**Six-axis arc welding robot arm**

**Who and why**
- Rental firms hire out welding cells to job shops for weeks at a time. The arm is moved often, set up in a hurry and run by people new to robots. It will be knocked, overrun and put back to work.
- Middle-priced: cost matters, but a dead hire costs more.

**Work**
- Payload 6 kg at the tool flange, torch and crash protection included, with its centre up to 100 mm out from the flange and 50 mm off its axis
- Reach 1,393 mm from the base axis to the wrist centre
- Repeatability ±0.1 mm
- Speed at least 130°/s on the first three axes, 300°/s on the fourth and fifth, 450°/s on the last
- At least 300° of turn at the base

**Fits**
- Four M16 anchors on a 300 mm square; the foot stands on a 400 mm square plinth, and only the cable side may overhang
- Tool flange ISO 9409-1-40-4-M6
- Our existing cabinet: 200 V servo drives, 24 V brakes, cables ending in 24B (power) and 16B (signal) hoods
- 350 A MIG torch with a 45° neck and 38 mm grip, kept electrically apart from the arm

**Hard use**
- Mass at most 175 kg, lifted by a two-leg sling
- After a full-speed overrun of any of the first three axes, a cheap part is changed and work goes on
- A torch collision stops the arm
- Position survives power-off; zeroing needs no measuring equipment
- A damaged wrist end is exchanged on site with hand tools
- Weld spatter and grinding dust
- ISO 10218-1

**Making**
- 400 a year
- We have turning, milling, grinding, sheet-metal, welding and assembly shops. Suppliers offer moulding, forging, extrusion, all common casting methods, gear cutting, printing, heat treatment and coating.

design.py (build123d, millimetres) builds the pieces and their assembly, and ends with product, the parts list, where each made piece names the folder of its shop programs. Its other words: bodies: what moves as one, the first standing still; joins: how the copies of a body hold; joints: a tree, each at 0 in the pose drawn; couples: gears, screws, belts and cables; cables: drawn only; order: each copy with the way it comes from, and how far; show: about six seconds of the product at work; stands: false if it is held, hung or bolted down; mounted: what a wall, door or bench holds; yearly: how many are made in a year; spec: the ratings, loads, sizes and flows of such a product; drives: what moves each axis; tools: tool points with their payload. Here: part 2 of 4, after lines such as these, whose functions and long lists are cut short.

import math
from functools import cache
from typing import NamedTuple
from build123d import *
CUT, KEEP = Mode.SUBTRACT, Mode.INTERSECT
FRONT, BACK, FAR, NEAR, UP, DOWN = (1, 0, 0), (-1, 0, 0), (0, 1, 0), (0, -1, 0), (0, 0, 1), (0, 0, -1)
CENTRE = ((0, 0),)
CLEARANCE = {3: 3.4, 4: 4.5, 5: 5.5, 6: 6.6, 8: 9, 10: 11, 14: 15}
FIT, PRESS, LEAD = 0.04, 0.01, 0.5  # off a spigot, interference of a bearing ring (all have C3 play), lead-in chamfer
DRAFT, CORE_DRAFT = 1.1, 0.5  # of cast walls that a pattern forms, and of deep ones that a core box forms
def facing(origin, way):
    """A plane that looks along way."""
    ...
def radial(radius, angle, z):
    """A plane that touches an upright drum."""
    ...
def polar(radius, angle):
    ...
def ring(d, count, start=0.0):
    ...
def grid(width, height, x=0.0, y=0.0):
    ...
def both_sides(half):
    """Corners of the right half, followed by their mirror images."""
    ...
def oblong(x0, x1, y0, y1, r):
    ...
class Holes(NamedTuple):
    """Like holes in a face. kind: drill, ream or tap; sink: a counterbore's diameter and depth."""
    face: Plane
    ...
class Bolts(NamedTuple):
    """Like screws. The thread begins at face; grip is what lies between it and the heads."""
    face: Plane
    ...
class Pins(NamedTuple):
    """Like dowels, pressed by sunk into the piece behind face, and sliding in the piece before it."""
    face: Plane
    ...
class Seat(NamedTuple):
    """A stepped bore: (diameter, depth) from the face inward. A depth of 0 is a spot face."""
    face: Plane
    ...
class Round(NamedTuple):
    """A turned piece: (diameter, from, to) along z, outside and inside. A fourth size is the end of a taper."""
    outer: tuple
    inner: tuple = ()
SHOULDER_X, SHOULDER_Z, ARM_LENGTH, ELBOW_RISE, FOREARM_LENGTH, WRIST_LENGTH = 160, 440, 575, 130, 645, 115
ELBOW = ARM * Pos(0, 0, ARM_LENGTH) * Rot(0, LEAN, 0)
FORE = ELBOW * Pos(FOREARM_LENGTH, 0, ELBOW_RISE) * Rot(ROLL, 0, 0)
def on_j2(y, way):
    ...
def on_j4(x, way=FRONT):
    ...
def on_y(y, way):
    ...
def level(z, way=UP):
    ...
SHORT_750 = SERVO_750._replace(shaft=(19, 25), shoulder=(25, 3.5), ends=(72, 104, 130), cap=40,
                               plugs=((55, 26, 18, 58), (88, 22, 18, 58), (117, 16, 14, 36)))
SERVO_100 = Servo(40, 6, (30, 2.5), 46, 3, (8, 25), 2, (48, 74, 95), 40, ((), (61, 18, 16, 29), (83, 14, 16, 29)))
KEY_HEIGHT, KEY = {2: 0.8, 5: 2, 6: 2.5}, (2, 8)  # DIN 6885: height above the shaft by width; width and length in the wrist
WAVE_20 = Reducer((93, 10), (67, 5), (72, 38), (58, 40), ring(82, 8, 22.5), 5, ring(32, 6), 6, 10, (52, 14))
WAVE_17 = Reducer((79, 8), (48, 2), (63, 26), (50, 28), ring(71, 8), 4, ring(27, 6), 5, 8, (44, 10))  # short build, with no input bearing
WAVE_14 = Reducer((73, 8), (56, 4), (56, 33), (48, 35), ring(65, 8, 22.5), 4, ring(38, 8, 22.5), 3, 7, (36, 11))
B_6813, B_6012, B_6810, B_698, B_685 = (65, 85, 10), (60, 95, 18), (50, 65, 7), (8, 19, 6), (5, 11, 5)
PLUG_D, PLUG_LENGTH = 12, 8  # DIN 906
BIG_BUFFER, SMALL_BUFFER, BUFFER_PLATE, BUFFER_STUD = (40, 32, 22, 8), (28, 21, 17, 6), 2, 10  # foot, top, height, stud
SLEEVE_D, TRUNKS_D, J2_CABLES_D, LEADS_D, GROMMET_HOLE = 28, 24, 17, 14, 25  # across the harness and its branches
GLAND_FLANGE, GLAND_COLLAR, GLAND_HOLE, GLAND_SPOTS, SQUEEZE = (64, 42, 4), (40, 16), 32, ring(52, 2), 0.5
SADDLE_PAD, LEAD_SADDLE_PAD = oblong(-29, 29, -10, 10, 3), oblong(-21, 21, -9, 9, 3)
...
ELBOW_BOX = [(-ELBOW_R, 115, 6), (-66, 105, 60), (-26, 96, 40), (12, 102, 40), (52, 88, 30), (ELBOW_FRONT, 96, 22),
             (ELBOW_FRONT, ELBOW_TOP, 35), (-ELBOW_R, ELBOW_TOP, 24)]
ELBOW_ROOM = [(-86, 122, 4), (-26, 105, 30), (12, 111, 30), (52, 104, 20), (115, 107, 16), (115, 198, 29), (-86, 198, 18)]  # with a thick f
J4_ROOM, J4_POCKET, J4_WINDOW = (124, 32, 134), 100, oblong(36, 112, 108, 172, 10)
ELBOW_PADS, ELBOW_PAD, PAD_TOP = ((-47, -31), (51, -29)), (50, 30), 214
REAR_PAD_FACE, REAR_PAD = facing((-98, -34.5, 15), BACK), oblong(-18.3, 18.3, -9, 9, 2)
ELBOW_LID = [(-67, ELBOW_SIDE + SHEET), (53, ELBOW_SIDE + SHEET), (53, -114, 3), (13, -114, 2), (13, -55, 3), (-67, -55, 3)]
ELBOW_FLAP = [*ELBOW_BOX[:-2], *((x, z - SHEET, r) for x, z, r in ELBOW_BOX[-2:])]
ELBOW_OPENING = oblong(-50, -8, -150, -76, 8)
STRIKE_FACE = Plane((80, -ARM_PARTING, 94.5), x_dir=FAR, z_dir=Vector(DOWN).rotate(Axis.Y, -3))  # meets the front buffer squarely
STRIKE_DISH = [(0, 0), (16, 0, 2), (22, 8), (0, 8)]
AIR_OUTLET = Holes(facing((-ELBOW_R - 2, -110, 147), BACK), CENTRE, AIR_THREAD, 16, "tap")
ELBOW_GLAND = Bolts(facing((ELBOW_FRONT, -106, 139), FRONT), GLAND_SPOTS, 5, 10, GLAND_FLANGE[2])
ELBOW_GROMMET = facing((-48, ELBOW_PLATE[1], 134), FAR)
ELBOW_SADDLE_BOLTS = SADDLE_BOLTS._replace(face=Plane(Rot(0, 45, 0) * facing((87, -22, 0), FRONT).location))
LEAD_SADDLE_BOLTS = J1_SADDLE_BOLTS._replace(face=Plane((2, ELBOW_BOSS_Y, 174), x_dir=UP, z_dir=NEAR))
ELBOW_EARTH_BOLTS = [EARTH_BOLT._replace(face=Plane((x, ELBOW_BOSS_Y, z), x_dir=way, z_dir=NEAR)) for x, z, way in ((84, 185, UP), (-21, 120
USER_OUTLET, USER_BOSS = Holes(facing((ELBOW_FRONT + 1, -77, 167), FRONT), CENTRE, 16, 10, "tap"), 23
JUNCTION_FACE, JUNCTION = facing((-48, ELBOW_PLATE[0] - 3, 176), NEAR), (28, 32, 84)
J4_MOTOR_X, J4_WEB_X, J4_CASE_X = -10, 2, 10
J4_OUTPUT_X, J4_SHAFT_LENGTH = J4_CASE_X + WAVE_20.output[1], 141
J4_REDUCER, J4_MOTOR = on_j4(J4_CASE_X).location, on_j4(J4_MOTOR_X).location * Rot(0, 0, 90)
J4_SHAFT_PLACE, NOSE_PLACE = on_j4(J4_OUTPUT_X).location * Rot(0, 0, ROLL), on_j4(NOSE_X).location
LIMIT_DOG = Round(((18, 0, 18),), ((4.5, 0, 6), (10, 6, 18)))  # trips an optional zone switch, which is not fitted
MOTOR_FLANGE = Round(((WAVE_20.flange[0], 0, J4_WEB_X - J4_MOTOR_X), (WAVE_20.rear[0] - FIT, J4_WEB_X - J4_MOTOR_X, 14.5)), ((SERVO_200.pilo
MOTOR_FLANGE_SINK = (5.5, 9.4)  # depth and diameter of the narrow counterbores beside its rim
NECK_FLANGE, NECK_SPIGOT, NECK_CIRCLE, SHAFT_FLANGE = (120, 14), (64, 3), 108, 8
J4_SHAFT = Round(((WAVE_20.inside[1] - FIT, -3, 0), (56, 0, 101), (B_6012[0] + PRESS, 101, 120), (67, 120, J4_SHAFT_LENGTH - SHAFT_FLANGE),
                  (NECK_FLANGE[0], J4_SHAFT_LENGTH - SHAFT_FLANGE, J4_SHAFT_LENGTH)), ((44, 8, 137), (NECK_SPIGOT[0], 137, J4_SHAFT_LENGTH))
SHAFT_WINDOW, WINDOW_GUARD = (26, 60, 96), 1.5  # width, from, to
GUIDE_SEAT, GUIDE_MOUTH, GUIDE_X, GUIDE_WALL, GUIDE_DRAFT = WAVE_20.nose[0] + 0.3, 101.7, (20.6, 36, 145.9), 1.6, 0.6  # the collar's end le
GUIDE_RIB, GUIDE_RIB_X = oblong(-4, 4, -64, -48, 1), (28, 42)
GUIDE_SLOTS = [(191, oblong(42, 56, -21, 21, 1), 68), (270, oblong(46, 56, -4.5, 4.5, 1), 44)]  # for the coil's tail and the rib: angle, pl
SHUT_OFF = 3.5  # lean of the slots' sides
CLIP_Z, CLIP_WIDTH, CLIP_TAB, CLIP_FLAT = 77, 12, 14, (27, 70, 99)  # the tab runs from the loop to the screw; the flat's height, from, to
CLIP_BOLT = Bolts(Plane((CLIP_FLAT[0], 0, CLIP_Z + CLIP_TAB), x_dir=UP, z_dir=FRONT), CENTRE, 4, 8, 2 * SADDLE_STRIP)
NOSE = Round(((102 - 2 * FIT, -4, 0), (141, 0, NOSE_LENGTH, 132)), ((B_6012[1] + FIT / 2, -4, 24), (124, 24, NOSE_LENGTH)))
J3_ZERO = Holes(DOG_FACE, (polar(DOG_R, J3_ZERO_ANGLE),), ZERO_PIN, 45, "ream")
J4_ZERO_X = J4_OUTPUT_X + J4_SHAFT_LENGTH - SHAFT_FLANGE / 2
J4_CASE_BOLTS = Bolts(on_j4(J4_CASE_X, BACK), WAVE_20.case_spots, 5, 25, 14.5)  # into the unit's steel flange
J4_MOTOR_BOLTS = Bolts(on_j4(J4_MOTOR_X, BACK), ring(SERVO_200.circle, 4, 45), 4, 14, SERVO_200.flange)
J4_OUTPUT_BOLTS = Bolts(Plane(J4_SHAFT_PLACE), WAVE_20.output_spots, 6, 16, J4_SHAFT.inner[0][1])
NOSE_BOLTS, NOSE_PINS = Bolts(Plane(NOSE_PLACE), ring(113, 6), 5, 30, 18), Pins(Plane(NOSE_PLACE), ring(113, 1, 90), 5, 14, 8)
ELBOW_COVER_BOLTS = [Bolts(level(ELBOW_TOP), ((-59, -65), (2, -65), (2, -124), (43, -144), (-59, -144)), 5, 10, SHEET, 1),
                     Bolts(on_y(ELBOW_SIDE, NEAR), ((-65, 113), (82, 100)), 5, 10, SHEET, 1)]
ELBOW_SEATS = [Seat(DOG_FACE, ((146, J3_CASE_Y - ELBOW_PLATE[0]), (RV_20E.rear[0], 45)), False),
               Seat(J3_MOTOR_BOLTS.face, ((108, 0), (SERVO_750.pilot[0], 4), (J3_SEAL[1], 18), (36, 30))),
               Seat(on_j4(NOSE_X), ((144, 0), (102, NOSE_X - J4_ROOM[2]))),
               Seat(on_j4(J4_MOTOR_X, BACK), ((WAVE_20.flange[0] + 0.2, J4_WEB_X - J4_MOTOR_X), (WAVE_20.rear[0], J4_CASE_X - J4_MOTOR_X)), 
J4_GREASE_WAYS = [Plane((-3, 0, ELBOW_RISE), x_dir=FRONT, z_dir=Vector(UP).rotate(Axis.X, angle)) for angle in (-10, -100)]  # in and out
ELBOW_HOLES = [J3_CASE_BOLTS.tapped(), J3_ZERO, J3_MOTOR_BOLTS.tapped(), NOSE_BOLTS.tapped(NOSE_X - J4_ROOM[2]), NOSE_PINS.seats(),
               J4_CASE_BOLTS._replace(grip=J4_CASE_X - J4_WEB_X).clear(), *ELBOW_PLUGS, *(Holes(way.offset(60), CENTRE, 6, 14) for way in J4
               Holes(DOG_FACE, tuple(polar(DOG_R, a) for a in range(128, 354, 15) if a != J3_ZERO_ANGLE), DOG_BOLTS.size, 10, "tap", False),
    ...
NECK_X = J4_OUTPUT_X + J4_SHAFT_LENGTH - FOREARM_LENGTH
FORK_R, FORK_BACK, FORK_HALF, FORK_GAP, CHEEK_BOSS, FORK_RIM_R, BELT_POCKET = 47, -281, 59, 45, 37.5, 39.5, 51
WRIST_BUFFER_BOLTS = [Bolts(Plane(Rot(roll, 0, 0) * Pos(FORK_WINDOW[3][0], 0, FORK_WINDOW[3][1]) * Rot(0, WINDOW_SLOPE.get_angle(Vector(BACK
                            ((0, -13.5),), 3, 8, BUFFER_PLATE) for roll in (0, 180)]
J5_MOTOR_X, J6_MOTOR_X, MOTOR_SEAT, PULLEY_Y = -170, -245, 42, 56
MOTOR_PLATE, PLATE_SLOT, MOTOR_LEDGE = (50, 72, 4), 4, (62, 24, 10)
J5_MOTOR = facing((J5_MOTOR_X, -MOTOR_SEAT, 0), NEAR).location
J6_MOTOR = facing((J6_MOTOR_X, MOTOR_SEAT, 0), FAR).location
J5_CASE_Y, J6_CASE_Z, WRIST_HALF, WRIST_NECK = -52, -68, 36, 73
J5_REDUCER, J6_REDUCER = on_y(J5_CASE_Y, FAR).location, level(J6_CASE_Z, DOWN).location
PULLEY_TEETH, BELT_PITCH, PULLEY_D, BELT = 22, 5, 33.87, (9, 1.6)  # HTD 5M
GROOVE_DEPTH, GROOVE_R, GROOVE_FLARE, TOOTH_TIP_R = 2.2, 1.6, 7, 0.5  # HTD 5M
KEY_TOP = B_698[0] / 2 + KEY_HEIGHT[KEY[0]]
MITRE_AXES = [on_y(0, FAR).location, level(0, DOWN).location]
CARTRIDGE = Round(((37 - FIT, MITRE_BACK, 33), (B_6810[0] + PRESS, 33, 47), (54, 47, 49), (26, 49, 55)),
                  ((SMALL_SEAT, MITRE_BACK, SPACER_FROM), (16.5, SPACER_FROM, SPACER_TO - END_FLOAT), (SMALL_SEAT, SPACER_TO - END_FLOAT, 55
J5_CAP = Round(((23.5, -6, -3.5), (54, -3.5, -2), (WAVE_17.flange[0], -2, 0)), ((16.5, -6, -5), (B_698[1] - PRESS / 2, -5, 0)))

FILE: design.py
J5_CAP_GROOVE, J5_ZERO_R = (WAVE_17.rear[0], 34, WAVE_17.rear[1] + 0.1), 36.5
# The neck screws are driven from the front, into the shaft
NECK_BOLTS = Bolts(facing((NECK_X, 0, 0), FRONT), ring(NECK_CIRCLE, 8, 22.5), 6, 16, 8)
NECK_SCALLOP, NECK_SCALLOPS = 40, ring(NECK_FLANGE[0] + 14, 8, 22.5)  # seats of their heads
NECK_PINS = Pins(facing((NECK_X, 0, 0), BACK), ring(NECK_CIRCLE, 1, 45), 6, 14, 7)
FOREARM_EARTH_BOLT = EARTH_BOLT._replace(face=facing((-262, -MOTOR_SEAT, -31), NEAR))
COVER_SPOTS = (*grid(161, 86, FORK_BACK / 2), (43, 0), (FORK_BACK - 43, 0))
COVER_POCKET = [(0, 4.6), (4, 4.6), (14, 16), (0, 16)]  # cast round each screw
FORK_COVER_BOLTS = [Bolts(on_y(FORK_HALF * way[1], way), COVER_SPOTS, 3, 10, 4) for way in (NEAR, FAR)]
PLATE_BOLTS = [Bolts(Plane(place), grid(28, 61), 4, 12, MOTOR_PLATE[2], 1) for place in (J5_MOTOR, J6_MOTOR)]
WRIST_MOTOR_BOLTS = [Bolts(Plane(place * Rot(180, 0, 0)), ring(SERVO_100.circle, 4, 45), 3, 10, SERVO_100.flange) for place in (J5_MOTOR, J6_MOTOR)]
J5_CASE_BOLTS = Bolts(on_y(J5_CASE_Y + WAVE_17.flange[1], NEAR), WAVE_17.case_spots, 4, 16, WAVE_17.flange[1] - J5_CAP.outer[2][1])
J5_OUTPUT_BOLTS = Bolts(on_y(J5_CASE_Y + WAVE_17.output[1], FAR), WAVE_17.output_spots, 5, 12, 6)
CARTRIDGE_BOLTS = [Bolts(Plane(place).offset(CARTRIDGE.outer[1][1]), ring(43.5, 4, 45), 3, 22, 16) for place in MITRE_AXES]
J6_CASE_BOLTS = Bolts(Plane(J6_REDUCER), WAVE_14.case_spots, 4, 16, WAVE_14.flange[1])
FOREARM_SEATS = [Seat(on_y(-FORK_HALF, NEAR), ((80, 15), (WAVE_17.nose[0], FORK_HALF - CHEEK_BOSS))),
                 Seat(on_y(BELT_POCKET, FAR), ((B_6810[1] + FIT / 2, 11.5), (60, BELT_POCKET - CHEEK_BOSS)))]
WRIST_BUFFER_HOLES = [bolt.tapped(7) for bolt in WRIST_BUFFER_BOLTS]
FOREARM_HOLES = [NECK_BOLTS.clear(), NECK_PINS.seats(), J5_CASE_BOLTS.tapped(6.5), *WRIST_BUFFER_HOLES,
                 Holes(facing((0, BELT_POCKET, J5_ZERO_R), FAR), CENTRE, WRIST_ZERO_PIN, BELT_POCKET - CHEEK_BOSS, "ream"),
                 *(bolts.tapped() for bolts in FORK_COVER_BOLTS), *(bolts.tapped(MOTOR_LEDGE[2]) for bolts in (*PLATE_BOLTS, FOREARM_EARTH_BOLT))]
WRIST_FACED = 2 * FORK_R + 8  # both sides are milled, to run clear of the cast cheeks
WRIST_SEATS = [Seat(on_y(-WRIST_HALF, NEAR), ((WRIST_FACED, 0), (64, 10.5), (WAVE_17.output[0], 12)), False),
               Seat(on_y(WRIST_HALF, FAR), ((WRIST_FACED, 0), (51, 3), (37, 54)), False),
               Seat(Plane(J6_REDUCER), ((WRIST_NECK + 2, 0), (WAVE_14.rear[0], 35), (37, 52), (26, 60)))]
WRIST_PLUGS = [Holes(face, CENTRE, PLUG_D, 30, "tap") for face in (level(FORK_R), facing((-FORK_R, 9, 0), BACK))]
J5_PILOT_SEAT = Seat(facing(J5_OUTPUT_BOLTS.face.origin, NEAR), ((B_685[1] - PRESS, B_685[2] + 0.1), (9, J5_OUTPUT_BOLTS.grip)))
WRIST_HOLES = [J5_OUTPUT_BOLTS.clear(), Holes(facing((J5_ZERO_R, WRIST_HALF, 0), FAR), CENTRE, WRIST_ZERO_PIN, 8, "ream", False),
               *(bolts.tapped() for bolts in CARTRIDGE_BOLTS), J6_CASE_BOLTS.tapped(), *WRIST_PLUGS,
               Holes(radial(WRIST_NECK / 2, 0, J6_CASE_Z + 6), CENTRE, WRIST_ZERO_PIN, 4, "ream", False)]  # a gauge with two pins bridges J6

# ---- Flange (ISO 9409-1-40-4-M6) and torch: z = 0 is the flange's face
TOOL_FLANGE = Round(((50 - FIT / 2, 0, 5), (59, 5, 13.5)), ((25, 0, 6), (12, 6, 12), (WAVE_14.output[0], 12, 13.5)))
SENSOR_TOP, BRACKET_TOP, SENSOR_PILOT, OUTPUT_PILOT = -15, -103, 25, (10, 4)
ADAPTER = Round(((SENSOR_PILOT - FIT, SENSOR_TOP - 3, SENSOR_TOP), (64, SENSOR_TOP, 0), (25 - FIT, 0, 4)))
SENSOR = [(0, -19), (SENSOR_PILOT / 2, -19), (SENSOR_PILOT / 2, -15), (37.5, -15), (38.5, -16), (38.5, -26), (37.5, -27), (39, -28), (39, -37),
          (38, -38), (39, -39), (38.5, -49), (37.3, -50), (38, -51), (34, -71), (32.8, -72), (33.3, -73), (28, -88), (0, -88)]
SENSOR_BOOT = [(14, -88), (22.4, -88), (22.4, -93, 2), (20, -95), (14, -95)]
SENSOR_TURN = -12  # on the flange, so that its screws stand clear of the flange's dowel
SENSOR_FACE, SENSOR_LID_SCREW = level(SENSOR_TOP, DOWN).rotated((0, 0, SENSOR_TURN)), polar(34.8, 270 + SENSOR_TURN)
SENSOR_OUTPUT = [(0, -88), (14, -88), (14, -95), (21, -95), (21, BRACKET_TOP, 1), (0, BRACKET_TOP)]
BRACKET_WIDTH, BRACKET_THICK, BRACKET_BACK, BRACKET_FRONT, BRACKET_FOOT = 28, 14, -32, 94, -219
BRACKET = [(BRACKET_BACK, BRACKET_TOP), (BRACKET_BACK, BRACKET_TOP - BRACKET_THICK),
           (BRACKET_FRONT - BRACKET_THICK, BRACKET_TOP - BRACKET_THICK, 5.5),  # round inside corner
           (BRACKET_FRONT - BRACKET_THICK, BRACKET_FOOT), (BRACKET_FRONT, BRACKET_FOOT), (BRACKET_FRONT, BRACKET_TOP, 14)]
TORCH_X, CLAMP_Z, CLAMP_HEIGHT, TORCH_GRIP, CLAMP_GAP = 126, -205, 24, 38, 0.4
TORCH_PLACE = Pos(TORCH_X, 0, CLAMP_Z)
CLAMP_SEAT, CLAMP_CAP = ([(x, y) for y, x in both_sides(half)] for half in (
    [(34, -CLAMP_GAP), (34, -8), (32.5, -12), (BRACKET_WIDTH / 2 - 1, BRACKET_FRONT - TORCH_X)], [(17, 30), (34, 8.5), (34, CLAMP_GAP)]))
TORCH_BODY = [(0, -16), (19, -16), (19, CLAMP_HEIGHT / 2), (21.5, CLAMP_HEIGHT / 2), (21.5, 15), (19, 15), (19, 33), (22, 36), (22, 98), (21, 99),
              (21, 101), (22, 102), (22, 124), (21, 125), (18, 125), (18, 121), (15, 119), (15, 104), (7, 104), (7, 110), (3, 110), (3, 90), (0, 90)]
TORCH_SWITCH, TORCH_LATCH = [(-20, 34), (-28, 37, 2), (-28, 72, 20), (-20, 96)], oblong(-9, 9, 113, 117, 1.9)
TORCH_SEAM, TORCH_BUTTON = (282, 0.6), oblong(-30, -26, 47, 60, 1)  # the seam's angle and width
TORCH_NUT, NUT_FLUTES = [(9.5, -16), (20, -16), (20, -26), (22, -28), (22, -46), (19, -49), (9.5, -49)], 30
NUT_GROOVES = range(-43, -30, 4)  # they cross the flutes, as a knurl
TORCH_NECK, NECK_DROP, NECK_BEND_R, NECK_BEND, NECK_RUN = 19, 75, 90, 45, 32
NOZZLE_HOLDER = [(0, 0), (11, 0), (11, 3), (13, 4), (13, 7), (12.3, 8), (13, 9), (13, 19), (12, 20), (12, 25), (0, 25)]
HOLDER_FLATS = (22, 20, 25)  # across, from, to
NOZZLE = [(9, 25), (12, 25), (12, 46), (11.3, 47), (12, 48), (11.6, 66), (11, 66.6), (11.5, 67.2), (10.5, 78), (8, 78)]
CONTACT_TIP = [(0, 25), (7, 25), (7, 48), (4, 52), (4, 72), (2.5, 77), (0.6, 77), (0.6, 93), (0, 93)]
NOZZLE_PLACE = (Pos(-NECK_BEND_R, 0, -NECK_DROP) * Rot(0, NECK_BEND, 0) * Pos(NECK_BEND_R, 0, -NECK_RUN) * Rot(180, 0, 0))
FLANGE_BOLTS = Bolts(level(12, DOWN), WAVE_14.output_spots, 3, 12, 7)
WASHER = (6.4, 12, 1.6)
ADAPTER_BOLTS = Bolts(level(0, DOWN), ring(40, 4, 45), 6, 16, 6 + WASHER[2])
FLANGE_PINS = Pins(level(0, DOWN), ((20, 0),), 6, 10, 6)
SENSOR_PINS = Pins(SENSOR_FACE, ((-18.5, 0),), 4, 10, 6)
BRACKET_PINS = Pins(level(BRACKET_TOP), ((17, 0),), 4, 10, 6)
CLAMP_PINS = Pins(facing((BRACKET_FRONT, 0, CLAMP_Z), BACK), ring(16, 2, 90), 4, 24, 16)  # they go through the seat, and key the torch
SENSOR_BOLTS = Bolts(SENSOR_FACE, ring(53, 4), 4, 45, 36)
BRACKET_BOLTS = Bolts(level(BRACKET_TOP, DOWN), grid(22, 15), 5, 14, 8)
CLAMP_SEAT_BOLTS = Bolts(facing((BRACKET_FRONT, 0, CLAMP_Z), BACK), ring(13, 2), 5, 16, 8.5)
CLAMP_BOLTS = Bolts(facing((-CLAMP_GAP, 0, 0), FRONT), ring(53, 2), 5, 20, 8)
FLANGE_HOLES = [FLANGE_BOLTS.clear(5), ADAPTER_BOLTS.tapped(12), FLANGE_PINS.seats(),
                Holes(radial(TOOL_FLANGE.outer[1][0] / 2, 0, 9), CENTRE, WRIST_ZERO_PIN, 3, "ream", False)]
ADAPTER_HOLES = [ADAPTER_BOLTS._replace(grip=6).clear(9, 13), SENSOR_BOLTS.for_inserts(), SENSOR_PINS.seats(), FLANGE_PINS.mates()]
BRACKET_HOLES = [BRACKET_BOLTS.clear(6), CLAMP_SEAT_BOLTS.clear(5.5),
                 *(Holes(level(BRACKET_TOP - BRACKET_THICK, DOWN), spots, d, BRACKET_THICK, "ream") for spots, d in ((CENTRE, OUTPUT_PILOT[0]), BRACKET_PINS[1:3])),
                 CLAMP_PINS._replace(face=CLAMP_PINS.face.offset(BRACKET_THICK)).seats(BRACKET_THICK)]
CLAMP_SEAT_HOLES = [CLAMP_SEAT_BOLTS.tapped().seen_from(TORCH_PLACE), CLAMP_PINS.seats(13).seen_from(TORCH_PLACE), CLAMP_BOLTS.tapped(21)]
CLAMP_CAP_HOLES = [CLAMP_BOLTS.clear(17)]

# ---- Holes of the smaller pieces, each about its own origin
ZERO_CAP_HOLES = [ZERO_BOLTS.clear(3).seen_from(ZERO_CAP_PLACE)]
CARTRIDGE_HOLES = [CARTRIDGE_BOLTS[0].clear().seen_from(MITRE_AXES[0]),
                   Holes(level(CARTRIDGE.outer[2][2]), ring(43.5, 2), 3, CARTRIDGE_BOLTS[0].grip, "tap")]  # for jacking screws
J5_CAP_HOLES = [J5_CASE_BOLTS.clear()._replace(depth=-J5_CAP.outer[2][1]).seen_from(J5_REDUCER)]
PANEL_HOLES = [holes.seen_from(PANEL.location) for holes in (HOUSING_BOLTS.tapped(PANEL_THICK), SOCKET_BOLTS.tapped(PANEL_THICK))]
BATTERY_BRACKET_HOLES = [BATTERY_BOLTS.clear(), HOLDER_BOLTS.tapped(ANGLE_THICK), BOARD_BOLTS.tapped(ANGLE_THICK)]
TUBE_HOLES = [TUBE_BOLTS.clear().seen_from(Pos(0, 0, SHELF_BOSS[1]))]
GEAR_HOLES = [GEAR_BOLTS.clear(6).seen_from(Pos(0, 0, GEAR_Z))]
MOTOR_FLANGE_HOLES = [holes.seen_from(J4_MOTOR) for holes in (
    J4_CASE_BOLTS.clear(*MOTOR_FLANGE_SINK)._replace(depth=J4_WEB_X - J4_MOTOR_X), J4_MOTOR_BOLTS.tapped()._replace(depth=8.1),
    *(Holes(way.offset(WAVE_20.flange[0] / 2 + 0.2), CENTRE, 3, 22) for way in J4_GREASE_WAYS))]
J4_SHAFT_HOLES = [Holes(level(0, DOWN), WAVE_20.output_spots, CLEARANCE[6], J4_OUTPUT_BOLTS.grip),
                  NECK_BOLTS._replace(face=level(J4_SHAFT_LENGTH)).tapped(SHAFT_FLANGE), CLIP_BOLT.tapped(CLIP_FLAT[0] - J4_SHAFT.inner[0][0] / 2),
                  NECK_PINS.mates(SHAFT_FLANGE).seen_from(FORE.inverse() * ELBOW * J4_SHAFT_PLACE),
                  Holes(radial(NECK_FLANGE[0] / 2, 270, J4_ZERO_X - J4_OUTPUT_X), CENTRE, WRIST_ZERO_PIN, 8, "ream", False)]
NOSE_HOLES = [NOSE_BOLTS.clear(6).seen_from(NOSE_PLACE), NOSE_PINS._replace(face=level(NOSE.inner[0][2])).seats(NOSE.inner[0][2]),
              Holes(radial(68, 270, J4_ZERO_X - NOSE_X), CENTRE, WRIST_ZERO_PIN, 6, "ream")]
MOTOR_PLATE_HOLES = [WRIST_MOTOR_BOLTS[0].tapped(MOTOR_PLATE[2]).seen_from(J5_MOTOR)]
FORK_COVER_HOLES = [FORK_COVER_BOLTS[0].clear(6, 7).seen_from(FORK_COVER_BOLTS[0].face.location)]


# ======== Sketches and features

def outline(corners):
    """A polygon of corners (x, y) or (x, y, radius)."""
    with BuildSketch() as shape:
        Polygon(*(c[:2] for c in corners), align=None)
        for x, y, radius in (c for c in corners if len(c) == 3):
            fillet(shape.vertices().sort_by_distance((x, y, 0))[0], radius)
    return shape.sketch


def circles(d, spots=CENTRE):
    with BuildSketch() as shape:
        with Locations(*spots):
            Circle(d / 2)
    return shape.sketch


def hexagon(across):
    with BuildSketch() as shape:
        RegularPolygon(across / 2, 6, major_radius=False)
    return shape.sketch


def arched(half, foot, eave, crown, radius):
    lean = (eave - foot) * math.tan(math.radians(DRAFT)) / 2
    with BuildSketch() as shape:
        with BuildLine():
            Polyline((lean - half, eave), (-lean - half, foot), (half + lean, foot), (half - lean, eave))
            ThreePointArc((half - lean, eave), (0, crown), (lean - half, eave))
        make_face()
        fillet(shape.vertices().group_by(Axis.Y)[-1], radius)
    return shape.sketch


def fork_outline(radius):
    with BuildSketch() as shape:
        SlotCenterPoint((FORK_BACK / 2, 0), (0, 0), 2 * radius)
    return shape.sketch


def spur_outline(teeth):
    """Involute teeth of 20 degrees; one points along +x."""
    pitch_r, pressure = MODULE * teeth / 2, math.radians(20)
    base_r, root_r, tip_r = pitch_r * math.cos(pressure), pitch_r - 1.25 * MODULE, pitch_r + MODULE

    def half_angle(r):
        angle = math.acos(min(base_r / r, 1))
        return math.degrees((math.pi * MODULE / 2 - BACKLASH) / (2 * pitch_r) + math.tan(pressure) - pressure - math.tan(angle) + angle)

    radii = (max(base_r, root_r), pitch_r, tip_r)
    with BuildSketch() as shape:
        with BuildLine():
            for middle in (k * 360 / teeth for k in range(teeth)):
                for side in (-1, 1):
                    ThreePointArc(*(polar(r, middle + side * half_angle(r)) for r in radii))
                    if base_r > root_r:
                        Line(*(polar(r, middle + side * half_angle(r)) for r in (root_r, base_r)))
                ThreePointArc(*(polar(tip_r, middle + k * half_angle(tip_r)) for k in (-1, 0, 1)))
                Line(polar(root_r, middle + half_angle(root_r)), polar(root_r, middle + 360 / teeth - half_angle(root_r)))
        make_face()
    return shape.sketch


def pulley_outline():
    """HTD grooves: a round root, flared flanks and rounded tips. One lies along +x."""
    tip, centre = PULLEY_D / 2, Vector(PULLEY_D / 2 - GROOVE_DEPTH + GROOVE_R, 0)
    feet = [centre + Vector(*polar(GROOVE_R, side * (90 + GROOVE_FLARE))) for side in (-1, 1)]
    mouths = [foot + Vector(*polar(GROOVE_DEPTH, side * GROOVE_FLARE)) for foot, side in zip(feet, (-1, 1))]
    with BuildSketch() as groove:
        with BuildLine():
            ThreePointArc(feet[0], (tip - GROOVE_DEPTH, 0), feet[1])
            Polyline(feet[0], *mouths, feet[1])
        make_face()
    with BuildSketch() as shape:
        Circle(tip)
        with PolarLocations(0, PULLEY_TEETH):
            add(groove.sketch, mode=CUT)
        fillet([v for v in shape.vertices() if math.hypot(v.X, v.Y) > tip - 0.01], TOOTH_TIP_R)
    return shape.sketch


def slot(width, start, end):
    """A round-ended slot along y."""
    with BuildSketch() as shape:
        with Locations((0, (start + end) / 2)):
            SlotOverall(end - start, width, rotation=90)
    return shape.sketch


def prism(plane, sketch, start, end, mode=Mode.ADD, taper=0.0):
    """Extrudes a sketch from start to end along the plane's normal."""
    extrude(plane.offset(start) * sketch, amount=abs(end - start), dir=plane.z_dir * math.copysign(1, end - start), taper=taper, mode=mode)


def across(sketch, y0, y1, mode=Mode.ADD, taper=0.0):
    """Extrudes a side view (x, z) from y0 to y1."""
    prism(Plane.XZ, sketch, -y0, -y1, mode, taper)


def block(x0, x1, y0, y1, z0, z1, mode=Mode.ADD):
    with Locations(((x0 + x1) / 2, (y0 + y1) / 2, (z0 + z1) / 2)):
        Box(abs(x1 - x0), abs(y1 - y0), abs(z1 - z0), mode=mode)


def turned(profile, plane=Plane.XY, mode=Mode.ADD):
    """Revolves corners (radius, z) about the plane's normal."""
    revolve(plane.location * (Plane.XZ * outline(profile)), Axis(plane.origin, plane.z_dir), mode=mode)


def contour(steps, side):
    """The (radius, z) line of stepped diameters, with a lead-in on each proud corner; side is 1 outside and -1 in a bore. A short taper is its own lead-in."""
    line, ends = [], [(d, (taper or [d])[0]) for d, _, _, *taper in steps]
    for k, ((d0, d1), (_, start, end, *taper)) in enumerate(zip(ends, steps)):
        r0, r1, plain = d0 / 2, d1 / 2, not taper or end - start > 10
        proud = [plain and (not 0 <= n < len(steps) or side * (d - ends[n][n < k]) > 2 * LEAD) for d, n in ((d0, k - 1), (d1, k + 1))]
        line += [(r0 - side * LEAD, start), (r0, start + LEAD)] if proud[0] else [(r0, start)] * ((r0, start) not in line)
        line += [(r1, end - LEAD), (r1 - side * LEAD, end)] if proud[1] else [(r1, end)]
    return line


def bore_line(piece):
    """The inside of a turned piece, from its lower end up."""
    low, high = piece.outer[0][1], piece.outer[-1][2]
    if not piece.inner:
        return [(0, low), (0, high)]
    line, (d, floor, *_) = contour(piece.inner, -1), piece.inner[0]
    return line if floor == low else [(0, low), (0, floor), (d / 2, floor), *line[2:]]


def lathe(piece):
    turned([*contour(piece.outer, 1), *reversed(bore_line(piece))])


def bore(seats):
    """Cuts stepped seats, each mouth with its lead-in."""
    for seat in seats:
        line, mouth = [], 0
        for (d, depth), lead_in in zip(seat.steps, seat.lead_ins):
            line += [(d / 2 + LEAD, -mouth), (d / 2, -mouth - LEAD)] if lead_in else [(d / 2, -mouth)]
            line += [(d / 2, -depth)] * bool(depth)
            mouth = depth
        turned([(0, 12), (line[0][0], 12), *line, (0, -mouth)], seat.face, CUT)


def drill(patterns):
    """Cuts patterns of holes; blind ones end in the drill's point."""
    for holes in patterns:
        r, core, end = holes.d / 2, holes.core / 2, holes.depth + 0.3 * holes.through
        line = [(holes.sink[0] / 2, 0), (holes.sink[0] / 2, -holes.sink[1]), (r, -holes.sink[1])] if holes.sink else [(r, 0)]
        line += [(r, -end)] + [(core, -end), (core, -holes.drilled)] * (holes.drilled > end)
        with BuildPart(mode=Mode.PRIVATE) as tool:
            turned([(0, 0), *line, (0, -end if holes.through else -holes.drilled - 0.6 * core)])
        with Locations(*holes.places()):
            add(tool.part, mode=CUT)


def keyway(d, width, start, end):
    block(0, d / 2 + KEY_HEIGHT[width] + 0.3, -width / 2, width / 2, start, end, CUT)


def key_seats(places):
    for z in places:
        prism(Plane.YZ, slot(KEY[0], z - KEY[1] / 2, z + KEY[1] / 2), KEY_TOP - KEY[0], KEY_TOP, CUT)


def edges_at(part, axis, value):
    """The edges that lie wholly in a plane square to the axis."""
    return ShapeList(e for e in part.edges() if all(abs((e @ t).dot(axis.direction) - value) < 1e-3 for t in (0, 0.4, 1)))


def rounded_pad(face, corners, height, radius):
    """A pad whose top lies in face, with its edge rounded."""
    with BuildPart(mode=Mode.PRIVATE) as pad:
        prism(Plane.XY, outline(corners), -height, 0)
        fillet(edges_at(pad, Axis.Z, 0), radius)
    add(face.location * pad.part)


def on_drum(edge, radius=DRUM_FOOT_R, z=FOOT_THICK):
    """Whether an edge lies on the drafted drum that has this radius at z."""
    return all(abs(math.hypot(p.X, p.Y) + (p.Z - z) * math.tan(math.radians(DRAFT)) - radius) < 1e-2 for p in (edge @ 0, edge @ 0.4, edge @ 1))


def hatch_shell(thick, margin=0.0, mode=Mode.ADD):
    half = HATCH_HALF_ANGLE + math.degrees(margin / HATCH_R)
    low, high = HATCH_Z[0] - margin, HATCH_Z[1] + margin
    section = outline([(HATCH_R, low), (HATCH_R + thick, low), (HATCH_R + thick, high), (HATCH_R, high)])
    revolve(Plane.XZ.rotated((0, 0, 270 - half)) * section, Axis.Z, 2 * half, mode=mode)

# ======== Base

@cache
def base_skin():
    """Parted at the floor of the rear box."""
    with BuildPart() as base:
        with BuildSketch(level(BOX_FLOOR)) as foot:
            Rectangle(2 * FOOT_HALF, 2 * FOOT_HALF)
            Rectangle(2 * FOOT_PAD_HALF, 2 * FOOT_PAD)
            Rectangle(2 * FOOT_PAD, 2 * FOOT_PAD_HALF)
            fillet(foot.vertices(), 3.5)
        for z in (0, FOOT_THICK):
            prism(Plane.XY, foot.sketch_local, BOX_FLOOR, z, taper=DRAFT)
        fillet(edges_at(base, Axis.Z, FOOT_THICK), 2)
        prism(Plane.XY, circles(2 * DRUM_FOOT_R), FOOT_THICK, BASE_TOP, taper=DRAFT)
        with BuildPart():
            prism(Plane.YZ, arched(BOX_HALF, BOX_FLOOR, BOX_EAVE, BOX_CROWN, 4), BOX_BACK - 1, -100)
            split(bisect_by=PANEL, keep=Keep.BOTTOM)
        fillet(base.edges().filter_by(on_drum) - edges_at(base, Axis.Z, BASE_TOP), 3.5)
        prism(Plane(ZERO_CAP_PLACE), circles(42), -BOX_FLOOR - 10, 0, taper=DRAFT)
        prism(INDEX_FACE, outline(oblong(-INDEX_HALF, INDEX_HALF, BASE_TOP - INDEX_HEIGHT, BASE_TOP, 1)), -6, 0)
        prism(Plane.XY.rotated((0, 0, STOP_ANGLE)), outline(STOP_BOSS), *STOP_BOSS_Z)
        hatch_shell(4, 1, CUT)
    return base.part


@cache
def base_casting():
    with BuildPart() as base:
        add(base_skin())
        with BuildPart(mode=CUT):
            prism(Plane.YZ, outline(BOX_ROOM), BOX_BACK - 1, -100)
            prism(Plane.XY, circles(2 * DRUM_FOOT_R + 1), 0, BASE_TOP, CUT)
            block(SILL[0], 0, -BOX_HALF, BOX_HALF, 0, SILL[1], CUT)
            prism(Plane(ZERO_CAP_PLACE), circles(38), -18, 0, CUT)
            prism(ENTRY_FACE, outline(oblong(-68, 68, -15, 21, 3)), -30, 0, CUT)
            prism(EARTH_BOLT.face, circles(EARTH_BOSS), -10, 0, CUT)
        wall, boss, (low, high) = DRUM_R - DRUM_WALL, SHELF_BOSS[0] / 2, SHELF
        with BuildPart(mode=CUT):
            turned([(0, 0), (wall, 0), (wall, BOX_FLOOR), (LEDGE_R, BOX_FLOOR), (LEDGE_R, LEDGE_TOP), (wall - 3, LEDGE_TOP, 3),
                    (wall - 3, low, 5), (boss, low, 3), (boss, SHELF_BOSS[1]), (0, SHELF_BOSS[1])])
            for angle in SHELF_RIBS:
                half = (J1_DRAIN_RIB if angle == J1_DRAIN_ANGLE else SHELF_RIB_THICK) / 2
                prism(Plane.XZ.rotated((0, 0, angle)), outline(SHELF_RIB), -half, half, CUT)
        turned([(0, BASE_TOP), (wall, BASE_TOP), (wall - 2.5, high, 5), (0, high)], mode=CUT)
        for window in BASE_WINDOWS:
            prism(Plane.YZ, outline(window), ENTRY_FACE.origin.X, -130, CUT)
        across(outline(HATCH_WINDOW), -DRUM_R - 1, -140, CUT)
        across(outline(oblong(-FOOT_RELIEF[0], FOOT_RELIEF[0], -10, FOOT_RELIEF[1], 6)), -FOOT_PAD, FOOT_PAD, CUT)
    return base.part


def make_base():
    with BuildPart() as base:
        add(base_casting())
        bore(BASE_SEATS)
        drill(BASE_HOLES)
    return base.part


def panel_blank():
    with BuildSketch() as blank:
        add(arched(BOX_HALF, 0, PANEL_EAVE, PANEL_CROWN, 4))
        for at, pitch in ((POWER_AT, HAN_24B), (SIGNAL_AT, HAN_16B)):
            with Locations(at):
                RectangleRounded(pitch - 17, 35, 2, mode=CUT)
        add(circles(SOCKET_D, (USER_AT,)), mode=CUT)
        add(circles(AIR_THREAD + 0.5, (AIR_AT,)), mode=CUT)
        add(circles(CLEARANCE[5], PANEL_BOLTS.spots), mode=CUT)
    return blank.sketch


def make_connector_panel():
    with BuildPart() as panel:
        extrude(panel_blank(), amount=PANEL_THICK)
        drill(PANEL_HOLES)
    return panel.part


def flat_cover(corners, bolts):
    with BuildPart() as cover:
        with BuildSketch():
            add(outline(corners))
            add(circles(CLEARANCE[bolts.size], bolts.spots), mode=CUT)
        extrude(amount=bolts.grip)
    return cover.part


def make_floor_plate():
    return flat_cover(oblong(BOX_BACK, -FOOT_PAD - 1, -BOX_HALF, BOX_HALF, 3), FLOOR_BOLTS)


def make_bottom_cover():
    with BuildPart() as cover:
        with BuildSketch():
            Circle(DRUM_R - DRUM_WALL - 1.5)
            add(circles(CLEARANCE[BOTTOM_BOLTS.size], BOTTOM_BOLTS.spots), mode=CUT)
        extrude(amount=BOTTOM_BOLTS.grip)
    return cover.part


def make_hatch():
    with BuildPart() as hatch:
        hatch_shell(SHEET)
        drill(bolts.clear() for bolts in HATCH_BOLTS)
    return hatch.part


def make_zero_cap():
    with BuildPart() as cap:
        lathe(ZERO_CAP)
        drill(ZERO_CAP_HOLES)
    return cap.part


def make_stop_pin():
    with BuildPart() as pin:
        lathe(STOP_PIN)
    return pin.part


def make_battery_bracket():
    (half, height, foot), (_, y, z) = BATTERY_BRACKET, BATTERY_FACE.origin
    with BuildPart() as bracket:
        section = [(y - foot, z), (y + ANGLE_THICK, z, 2 * ANGLE_THICK), (y + ANGLE_THICK, z + height), (y, z + height),
                   (y, z + ANGLE_THICK, ANGLE_THICK), (y - foot, z + ANGLE_THICK)]
        prism(Plane.YZ, outline(section), -half, half)
        drill(BATTERY_BRACKET_HOLES)
    return bracket.part


def make_battery_board():
    with BuildPart() as board:
        with BuildSketch():
            Rectangle(*BOARD[:2])
            add(circles(3.2, BOARD_SPOTS), mode=CUT)
        extrude(amount=BOARD[2])
    return board.part


# ======== J1 drive

def make_cable_tube():
    with BuildPart() as tube:
        lathe(CABLE_TUBE)
        drill(TUBE_HOLES)
    return tube.part


def hob(teeth, start, end):
    with BuildSketch() as gaps:
        Circle(MODULE * (teeth + 4) / 2)
        add(spur_outline(teeth), mode=CUT)
    prism(Plane.XY, gaps.sketch, start, end, CUT)


def make_centre_gear():
    with BuildPart() as gear:
        lathe(CENTRE_GEAR)
        drill(GEAR_HOLES)
        hob(WHEEL_TEETH, 0, GEAR_FACE)
    return gear.part


def make_pinion():
    with BuildPart() as pinion:
        lathe(PINION)
        keyway(SHORT_750.shaft[0], SHORT_750.key, PINION_FOOT, PINION_END)
        hob(PINION_TEETH, *PINION.outer[1][1:])
    return pinion.part


@cache
def well_casting():
    """Parted at the upper face of its flange."""
    (inner, outer), (flange_r, flange), (low, high) = WELL_R, WELL_FLANGE, WELL_FLOOR
    spigot, top, boss = (WELL_PILOT[0] - 2 * FIT) / 2, TURRET_Z + WELL_PILOT[1], SEAL_BOSS[0] / 2
    with BuildPart() as well:
        turned([(0, J1_CASE_Z), (WELL_HUB_R, J1_CASE_Z), (WELL_HUB_R + 1, low, 5), (outer - 1, low, 8), (outer, TURRET_Z - flange, 1.5),
                (flange_r - 0.4, TURRET_Z - flange, 1.5), (flange_r, TURRET_Z), (spigot, TURRET_Z), (spigot, top - LEAD), (spigot - LEAD, top),
                (inner + 1, top), (inner, high, 2), (boss, high, 2), (boss - 0.4, SEAL_BOSS[1], 3), (0, SEAL_BOSS[1])])
        prism(J1_SADDLE_BOLTS.face, outline(LEAD_SADDLE_PAD), 0, -12, taper=-2 * DRAFT)
    return well.part


def make_gear_case():
    with BuildPart() as well:
        add(well_casting())
        bore(WELL_SEATS)
        drill(WELL_HOLES)
    return well.part


# ======== Turret

@cache
def turret_skin():
    """Parted at its underside. Cores form the shoulder and the two cover faces."""
    with BuildPart() as turret:
        with BuildSketch(level(TURRET_Z)):
            Circle(DRUM_R)
        extrude(amount=DECK - TURRET_Z, taper=DRAFT)
        across(outline(TURRET_PROFILE), -DRUM_R - 1, DRUM_R + 1, KEEP)
        fillet([e for e in turret.edges() if on_drum(e, DRUM_R, TURRET_Z) and e.center().Z > TURRET_FLOOR + 5], 4)
        with BuildPart():
            prism(Plane.XY, outline(SIDE_BOX), TURRET_Z, DECK)
            across(outline(TURRET_PROFILE), TURRET_SIDE, 0, KEEP)
        across(outline(NEAR_SLOPE), TURRET_SIDE, TURRET_STEP, CUT)
        across(outline(FAR_SLOPE), GUSSET_Y[1] + COLUMN_BLEND, DRUM_R + 1, CUT)
        across(outline(ARM_WAY), TURRET_SIDE, ARM_WAY_Y, CUT)
        with BuildPart() as rear:
            prism(Plane.XY, outline(REAR_BOX), TURRET_Z, LOW_DECK)
            fillet(edges_at(rear, Axis.Z, LOW_DECK).filter_by(Axis.Y, reverse=True), 3)
        with BuildPart() as shoulder:
            across(outline(COLUMN), *COLUMN_Y, taper=CORE_DRAFT)
            split(bisect_by=level(TURRET_Z))
            fillet([e for y in COLUMN_Y for e in edges_at(shoulder, Axis.Y, y) if TURRET_Z + 1 < e.center().Z < COLUMN[2][1] - 5], 5)
            prism(on_j2(0, FAR), circles(2 * SHOULDER_R), *COLUMN_Y, taper=CORE_DRAFT)
            prism(Plane.YZ, outline(COLUMN_SLOPE), 0, 2 * SHOULDER_X, CUT)
            with BuildPart() as gusset:
                across(outline(GUSSET), *GUSSET_Y)
                fillet([e for y in GUSSET_Y for e in edges_at(gusset, Axis.Y, y) if DECK < e.center().Z and e.center().X < GUSSET[3][0]], EDGE_BLEND)
            prism(on_j2(0, FAR), circles(J2_BAY), J2_MOTOR_Y, DRUM_R, CUT)
            prism(on_j2(0, FAR), circles(SHOULDER_RING[0]), *SHOULDER_RING[1:])
            prism(on_j2(0, NEAR), outline(INDEX_TAB), -SHOULDER_RING[2], -SHOULDER_RING[1])
        fillet(edges_at(turret, Axis.Z, DECK).sort_by_distance((COLUMN[-1][0], 0, DECK))[0], COLUMN_BLEND)
        fillet(edges_at(turret, Axis.Z, DECK).sort_by_distance((GUSSET[4][0], GUSSET_Y[0], DECK))[0], EDGE_BLEND)
        fillet(edges_at(turret, Axis.Z, DECK).sort_by_distance((COLUMN[-1][0], TURRET_STEP, DECK))[0], EDGE_BLEND)
        with BuildPart() as lug:
            prism(Plane.XY, outline(EYE_LUG), EYE_LUG_Z, DECK)
            fillet([e for z in (EYE_LUG_Z, DECK) for e in edges_at(lug, Axis.Z, z) - edges_at(lug, Axis.Y, EYE_LUG[0][1])], EDGE_BLEND)
        turned(EYE_BOSS, facing((*FAR_EYE, EYE_Z), UP))
        prism(Plane.XY, circles(25, (NEAR_EYE,)), DECK - EDGE_BLEND, EYE_Z)
        turned(BUFFER_BOSS, DECK_BUFFER)
        prism(FRONT_BUFFER, circles(BIG_BUFFER[0] + 4), 0, 10, CUT)
        for angle in (ZERO_ANGLE, 180 + STOP_ANGLE):  # the second is the foot that the stop lug hangs from
            with BuildPart() as lug:
                prism(Plane.XY.rotated((0, 0, angle)), outline(ZERO_LUG), TURRET_Z, ZERO_LUG_TOP, taper=DRAFT)
                fillet(edges_at(lug, Axis.Z, ZERO_LUG_TOP).sort_by_distance((0, 0, ZERO_LUG_TOP))[1:], EDGE_BLEND)
        prism(Plane.XY.rotated((0, 0, STOP_ANGLE)), outline(STOP_LUG), TURRET_Z, STOP_LUG_Z, taper=DRAFT)
        prism(Plane(INDEX_FACE.origin, INDEX_FACE.z_dir, UP), outline(oblong(-6, 0, -INDEX_HALF, INDEX_HALF, 1)), TURRET_Z, TURRET_Z + INDEX_HEIGHT, taper=DRAFT)
        prism(SADDLE_FACE, outline(SADDLE_PAD), -10, 0)
        rounded_pad(SHOULDER_PAD_FACE, oblong(-42, 42, -8, 8, 4), 10, 2)
    return turret.part


@cache
def turret_casting():
    with BuildPart() as turret:
        add(turret_skin())
        with BuildPart(mode=CUT):
            prism(Plane.XY, circles(2 * (DRUM_R - TURRET_WALL) - 1), TURRET_FLOOR, DECK, taper=DRAFT)
            prism(Plane.XY, outline(TURRET_ROOM_PLAN), TURRET_FLOOR, DECK)
            across(outline(TURRET_ROOM), TURRET_SIDE, DRUM_R, KEEP)
            across(outline(COLUMN_ROOM), COLUMN_Y[0] + TURRET_WALL, COLUMN_Y[1] - TURRET_WALL)
            prism(Plane.YZ, outline(BUFFER_DECK), -DRUM_R, DRUM_R, CUT)
            prism(Plane.XY, circles(24, (FAR_EYE, tuple(DECK_BUFFER.origin)[:2])), DECK - 22, DECK, CUT)
        prism(Plane.XY, circles(2 * WELL_R[0]), TURRET_Z, TURRET_FLOOR, CUT)
        prism(Plane.XY, outline(TOP_OPENING), LOW_DECK - 15, DECK, CUT)
        prism(REAR_FACE, outline(REAR_OPENING), -50, 0, CUT)
        prism(SIDE_FACE, outline(SIDE_OPENING), -20, 0, CUT)
        prism(on_j2(0, FAR), circles(J2_ROOM[0]), *J2_ROOM[1:], CUT)
        for bolts in TURRET_GLANDS:
            prism(bolts.face, circles(GLAND_HOLE), -TURRET_WALL, 0, CUT)
    return turret.part


def make_turret():
    with BuildPart() as turret:
        add(turret_casting())
        bore(TURRET_SEATS)
        prism(TURRET_PINS.face, slot(*DOWEL_SLOT), 0, DOWEL_SLOT_DEPTH, CUT)
        drill(TURRET_HOLES)
    return turret.part


def make_top_cover():
    (x0, z0, r0), (x1, z1, r1) = SLOPE_FOOT, SLOPE_TOP
    shift = PLATE * math.tan(math.atan2(z1 - z0, x1 - x0) / 2)
    with BuildPart() as cover:
        across(outline([(-DRUM_R, z0), SLOPE_FOOT, SLOPE_TOP, (DRUM_R, z1), (DRUM_R, z1 + PLATE), (x1 - shift, z1 + PLATE, r1 + PLATE),
                        (x0 - shift, z0 + PLATE, r0 - PLATE), (-DRUM_R, z0 + PLATE)]), -DRUM_R, DRUM_R)
        prism(Plane.XY, outline(TOP_COVER), z0, z1 + PLATE, KEEP)
        drill(bolts.clear() for bolts in TOP_BOLTS)
    return cover.part


def make_rear_cover():
    return flat_cover(REAR_COVER, REAR_BOLTS)


def make_side_cover():
    return flat_cover(SIDE_COVER, SIDE_BOLTS)


# ======== Lower arm

def over_hub(z, depth, rise):
    """A plane on the near side of the hub at z; its y points toward the arm's middle and rises that way."""
    return Plane(facing((0, -depth, z), NEAR).location * Rot(0, 0, 180 * bool(z)) * Rot(rise, 0, 0))


def shape_near_side(radius, wall=0.0):
    """Keeps what lies under the vault, and under flanks and heel by a wall's thickness."""
    prism(Plane(ARM_VAULT), circles(2 * radius), -2 * ARM_R[0], 2 * ARM_LENGTH, KEEP)
    for side in (-1, 1):
        sections = [Plane((side * half, -depth, z), x_dir=Vector(FRONT).rotate(Axis.Z, side * slope), z_dir=UP) for z, half, depth, slope in ARM_FLANKS]
        loft([plane * outline(grid(100, 40, 0, wall - 20)) for plane in sections], mode=CUT)
    split(bisect_by=over_hub(0, *ARM_HEEL).offset(-wall), keep=Keep.BOTTOM)


def keyhole(radius, shift, half, end):
    """A round about a hub, whose sides sweep in to the end wall."""
    x, y = polar(radius, RECESS_THROAT)
    with BuildSketch(mode=Mode.PRIVATE) as shape:
        with BuildLine():
            round_end = ThreePointArc((-x, y + shift), (0, shift - radius), (x, y + shift))
            TangentArc(round_end @ 1, (half, end), tangent=round_end % 1)
            TangentArc(round_end @ 0, (-half, end), tangent=-(round_end % 0))
            Line((half, end), (-half, end))
        make_face()
        fillet(shape.vertices().group_by(Axis.Y)[-1], RECESS_CORNER_R)
    return shape.sketch


@cache
def arm_skin():
    lean = math.degrees(math.asin((ARM_R[0] - ARM_R[1]) / ARM_LENGTH))
    (x0, z0), (x1, z1) = polar(ARM_R[0], lean), polar(ARM_R[1], lean)
    with BuildPart() as arm:
        with BuildSketch(mode=Mode.PRIVATE) as plan:
            with BuildLine():
                ThreePointArc((-x0, z0), (0, -ARM_R[0]), (x0, z0))
                Line((x0, z0), (x1, ARM_LENGTH + z1))
                ThreePointArc((x1, ARM_LENGTH + z1), (0, ARM_LENGTH + ARM_R[1]), (-x1, ARM_LENGTH + z1))
                Line((-x1, ARM_LENGTH + z1), (-x0, z0))
            make_face()
        for y in (-ARM_INNER, -ARM_CROWN - 5):
            across(plan.sketch, -ARM_PARTING, y, taper=DRAFT)
        fillet(edges_at(arm, Axis.Y, -ARM_INNER), ARM_EDGE_R)
        shape_near_side(ARM_CROWN_R + SHEET)
        split(bisect_by=over_hub(ARM_LENGTH, *ARM_RAMP), keep=Keep.BOTTOM)
        sides = arm.faces().filter_by(lambda face: abs(face.normal_at().Y) < 0.03)
        fillet([e for face in sides for e in face.edges() if e.bounding_box().max.Y < -ARM_FLOOR], ARM_EDGE_R)
    return arm.part


@cache
def arm_room():
    with BuildPart() as room:
        across(outline(ARM_ROOM), -ARM_CROWN, -ARM_INNER - ARM_WALL)
        fillet(edges_at(room, Axis.Y, -ARM_INNER - ARM_WALL), EDGE_BLEND)
        shape_near_side(ARM_CROWN_R - ARM_WALL, ARM_WALL)
        for window in ARM_WINDOWS:
            across(outline(window), -ARM_CROWN, -ARM_FLOOR)
        for x, _, z in (place.position for place in ARM_CLAMP_HOLES.places()):
            ends = (0, z + ARM_POST / 2) if z < ARM_LENGTH / 2 else (z - ARM_POST / 2, ARM_LENGTH)
            across(Pos(x, 0) * slot(ARM_POST, *ends), -ARM_CROWN, -ARM_INNER, CUT)
        for z, angle in zip(ARM_WEB_Z, (90, 270)):
            across(Pos(0, z) * Rot(0, 0, angle) * slot(*ARM_WEB), -ARM_CROWN, -ARM_INNER, CUT)
        prism(ARM_EARTH_FACE, slot(*ARM_EARTH_PAD), -15, 0, CUT)
        for bolts in ARM_GLANDS:
            prism(bolts.face, circles(GLAND_HOLE), -ARM_WALL, 0)
    return room.part


@cache
def arm_body():
    """The arm before it is hollowed, drafted both ways from its parting."""
    with BuildPart() as arm:
        add(arm_skin())
        for z, rows in ((0, J2_RECESS), (ARM_LENGTH, J3_RECESS)):
            loft([over_hub(z, *row[:2]) * keyhole(*row[2:]) for row in rows], ruled=True, mode=CUT)
        with BuildPart(mode=CUT):
            with BuildSketch(Plane(ARM_VAULT * Plane.XZ.location)):
                add(arm_cover_outline())
                offset(amount=ARM_COVER_GAP)
            extrude(amount=ARM_CROWN_R + 2 * SHEET)
            prism(Plane(ARM_VAULT), circles(2 * ARM_CROWN_R), 0, ARM_LENGTH, CUT)
        turned(ARM_BUTTON, facing((0, -ARM_FLOOR, ARM_LENGTH), NEAR))
        for z, d, face in ARM_HUBS:
            across(circles(d, ((0, z),)), -ARM_INNER, -face, taper=DRAFT)
        for zero in ARM_ZEROS:
            prism(zero.face, circles(ZERO_BOSS), -ARM_INNER - zero.face.origin.Y, 0, taper=2 * DRAFT)
        width, length = BUFFER_FOOT
        prism(ARM_BUFFER_STUDS[0].face, slot(width, -length / 2, length / 2), -14, 0)
    return arm.part


@cache
def arm_casting():
    with BuildPart() as arm:
        add(arm_body())
        add(arm_room(), mode=CUT)
    return arm.part


def buffer_notch():
    (x, _, z), (length, radius) = ARM_BUFFER_STUDS[1].face.origin, BUFFER_NOTCH
    return outline(oblong(x - 20, x, z - length / 2, z + length / 2, radius))


def make_lower_arm():
    with BuildPart() as arm:
        add(arm_casting())
        bore(ARM_SEATS)
        with BuildSketch(ARM_NOTCH_FLOOR):
            SlotOverall(*ARM_NOTCH)
        extrude(amount=20, mode=CUT)
        across(buffer_notch(), 0, BUFFER_NOTCH_Y, CUT)
        drill(ARM_HOLES)
    return arm.part


def arm_cover_outline(corners=ARM_COVER):
    with BuildSketch() as shape:
        add(outline(corners))
        add(circles(ARM_COVER_SCALLOP[0], ((0, ARM_COVER_SCALLOP[1]),)), mode=CUT)
        fillet(shape.vertices().group_by(Axis.Y)[-1], 2)
    return shape.sketch


def make_arm_cover():
    with BuildPart() as cover:
        prism(Plane(ARM_VAULT * Plane.XZ.location), arm_cover_outline(), 0, ARM_CROWN_R + 2 * SHEET)
        prism(Plane(ARM_VAULT), circles(2 * (ARM_CROWN_R + SHEET)) - circles(2 * ARM_CROWN_R), 0, ARM_LENGTH, KEEP)
        drill(bolts.clear() for bolts in ARM_COVER_BOLTS)
    return cover.part

# ======== Elbow

@cache
def elbow_skin():
    """Parted level with J4. Cores form the J3 housing and the open ends."""
    length, width = ELBOW_PAD
    with BuildPart() as elbow:
        across(outline(ELBOW_BOX), ELBOW_SIDE, ELBOW_BODY[1])
        fillet(edges_at(elbow, Axis.Y, ELBOW_SIDE), 2)
        with BuildPart() as plate:
            across(circles(2 * ELBOW_R), *ELBOW_PLATE)
            block(-ELBOW_R, ELBOW_R, ELBOW_PLATE[0], ELBOW_BODY[1], 0, ELBOW_RISE)
            fillet(edges_at(plate, Axis.Y, ELBOW_PLATE[0]) - edges_at(plate, Axis.Z, ELBOW_RISE), 2)
        fillet([e for e in edges_at(elbow, Axis.Y, ELBOW_PLATE[0]) if e.center().Z > ELBOW_BODY[0]], 1.5)
        across(circles(2 * ELBOW_BODY[0]), ELBOW_PLATE[1], ELBOW_BODY[1])
        for d, y in J3_BOSSES:
            turned([(0, ELBOW_BODY[1]), (d / 2, ELBOW_BODY[1]), (d / 2, y, 3), (0, y)], on_y(0, FAR))
        turned(CONE, on_j4(0).rotated((-90, 0, 0)))
        for x, y in ELBOW_PADS:
            pad = outline(oblong(x - length / 2, x + length / 2, y - width / 2, y + width / 2, 2))
            prism(Plane.XY, pad, PAD_TOP, PAD_TOP - 14, taper=-DRAFT)
            with BuildPart():
                prism(Plane.XY, pad, ELBOW_TOP + 3, ELBOW_TOP, taper=-45)
                split(bisect_by=on_y(ELBOW_BODY[1], NEAR))
        with BuildSketch(on_j4(J4_MOTOR_X)):
            Circle(MOTOR_BAY_R)
            split(bisect_by=Plane.YZ.offset(ELBOW_PLATE[1]))
        extrude(amount=-ELBOW_R, mode=CUT)
        turned(STRIKE_DISH, STRIKE_FACE, CUT)
        rounded_pad(REAR_PAD_FACE, REAR_PAD, 18, 1)
        prism(J3_ZERO.face, circles(ZERO_BOSS, J3_ZERO.spots), -J3_ZERO.depth, 0)
        prism(ELBOW_SADDLE_BOLTS.face, outline(SADDLE_PAD), -32, 0)
        prism(AIR_OUTLET.face, circles(33), -4, 0)
        prism(USER_OUTLET.face, circles(USER_BOSS), -USER_OUTLET.depth, 0)
    return elbow.part


@cache
def elbow_casting():
    with BuildPart() as elbow:
        add(elbow_skin())
        with BuildPart(mode=CUT):
            across(outline(ELBOW_ROOM), ELBOW_SIDE, JUNCTION_FACE.origin.Y)
            prism(on_j4(0), circles(J4_ROOM[0] + 12), J4_ROOM[1] - 8, NOSE_X, CUT)
            across(circles(15, ELBOW_COVER_BOLTS[1].spots), ELBOW_SIDE, ELBOW_SIDE + 20, CUT)
            prism(AIR_OUTLET.face, circles(28), -AIR_OUTLET.depth, 0, CUT)
            prism(USER_OUTLET.face, circles(USER_BOSS), -USER_OUTLET.depth, 0, CUT)
            prism(LEAD_SADDLE_BOLTS.face, outline(LEAD_SADDLE_PAD), -8, 0, CUT)
            for bolt in ELBOW_EARTH_BOLTS:
                prism(bolt.face, circles(EARTH_BOSS), -8, 0, CUT)
        prism(on_j4(0), circles(J4_ROOM[0]), *J4_ROOM[1:], CUT)
        prism(on_j4(0), circles(J4_POCKET), J4_CASE_X, J4_ROOM[1], CUT)
        prism(on_j4(0), outline(GUIDE_RIB), *GUIDE_RIB_X)
        across(outline(J4_WINDOW), -75, -30, CUT)
        prism(Plane.XY, outline(ELBOW_OPENING), ELBOW_TOP - 10, ELBOW_TOP, CUT)
        prism(ELBOW_GLAND.face, circles(GLAND_HOLE), -8, 0, CUT)
        prism(ELBOW_GROMMET, circles(GROMMET_HOLE), -12, 0, CUT)
    return elbow.part


def make_elbow_housing():
    with BuildPart() as elbow:
        add(elbow_casting())
        bore(ELBOW_SEATS)
        drill(ELBOW_HOLES)
    return elbow.part


def make_elbow_cover():
    (x0, y), (x1, _) = ELBOW_LID[:2]
    with BuildPart() as cover:
        prism(Plane.XY, outline(ELBOW_LID), ELBOW_TOP, ELBOW_TOP + SHEET)
        with BuildSketch(on_y(y, NEAR)):
            with Locations((x0, ELBOW_TOP)):
                Rectangle(x1 - x0, SHEET, align=Align.MIN)
        revolve(axis=Axis((0, y, ELBOW_TOP - SHEET), FRONT), revolution_arc=90)
        across(outline(ELBOW_FLAP), ELBOW_SIDE - SHEET, ELBOW_SIDE)
        drill(bolts.clear() for bolts in ELBOW_COVER_BOLTS)
    return cover.part


def make_limit_dog():
    with BuildPart() as dog:
        lathe(LIMIT_DOG)
    return dog.part


def make_j4_adapter_flange():
    with BuildPart() as flange:
        lathe(MOTOR_FLANGE)
        drill(MOTOR_FLANGE_HOLES)
    return flange.part


def make_j4_shaft():
    with BuildPart() as shaft:
        lathe(J4_SHAFT)
        across(slot(*SHAFT_WINDOW), 0, J4_SHAFT.outer[1][0], CUT)
        block(CLIP_FLAT[0], CLIP_FLAT[0] + 2, -CLIP_WIDTH, CLIP_WIDTH, *CLIP_FLAT[1:], CUT)
        drill(J4_SHAFT_HOLES)
    return shaft.part


def guide_inside():
    (start, step, end), wall, lean = GUIDE_X, GUIDE_WALL, math.tan(math.radians(GUIDE_DRAFT))
    seat, mouth, floor = GUIDE_SEAT / 2, GUIDE_MOUTH / 2 - wall, step + wall
    return [(seat, start), (seat + lean * (floor - start), floor, 1.5 * wall), (mouth - lean * (end - floor), floor, wall / 2), (mouth, end)]


def guide_slots():
    start, step, _ = GUIDE_X
    with BuildPart() as slots:
        for angle, plan, reach in GUIDE_SLOTS:
            prism(Plane.XY.rotated((0, 0, angle)), outline(plan), reach, step - 1, taper=-SHUT_OFF)
    return slots.part


def make_coil_guide():
    inside, (start, step, end), wall = guide_inside(), GUIDE_X, GUIDE_WALL
    seat, neck, floor, mouth = (corner[0] + wall for corner in inside)
    with BuildPart() as guide:
        turned([*inside, (mouth, end), (floor, step, 1.5 * wall), (neck, step, wall / 2), (seat, start)])
        add(guide_slots(), mode=CUT)
    return guide.part


def make_elbow_nose():
    with BuildPart() as nose:
        lathe(NOSE)
        drill(NOSE_HOLES)
    return nose.part
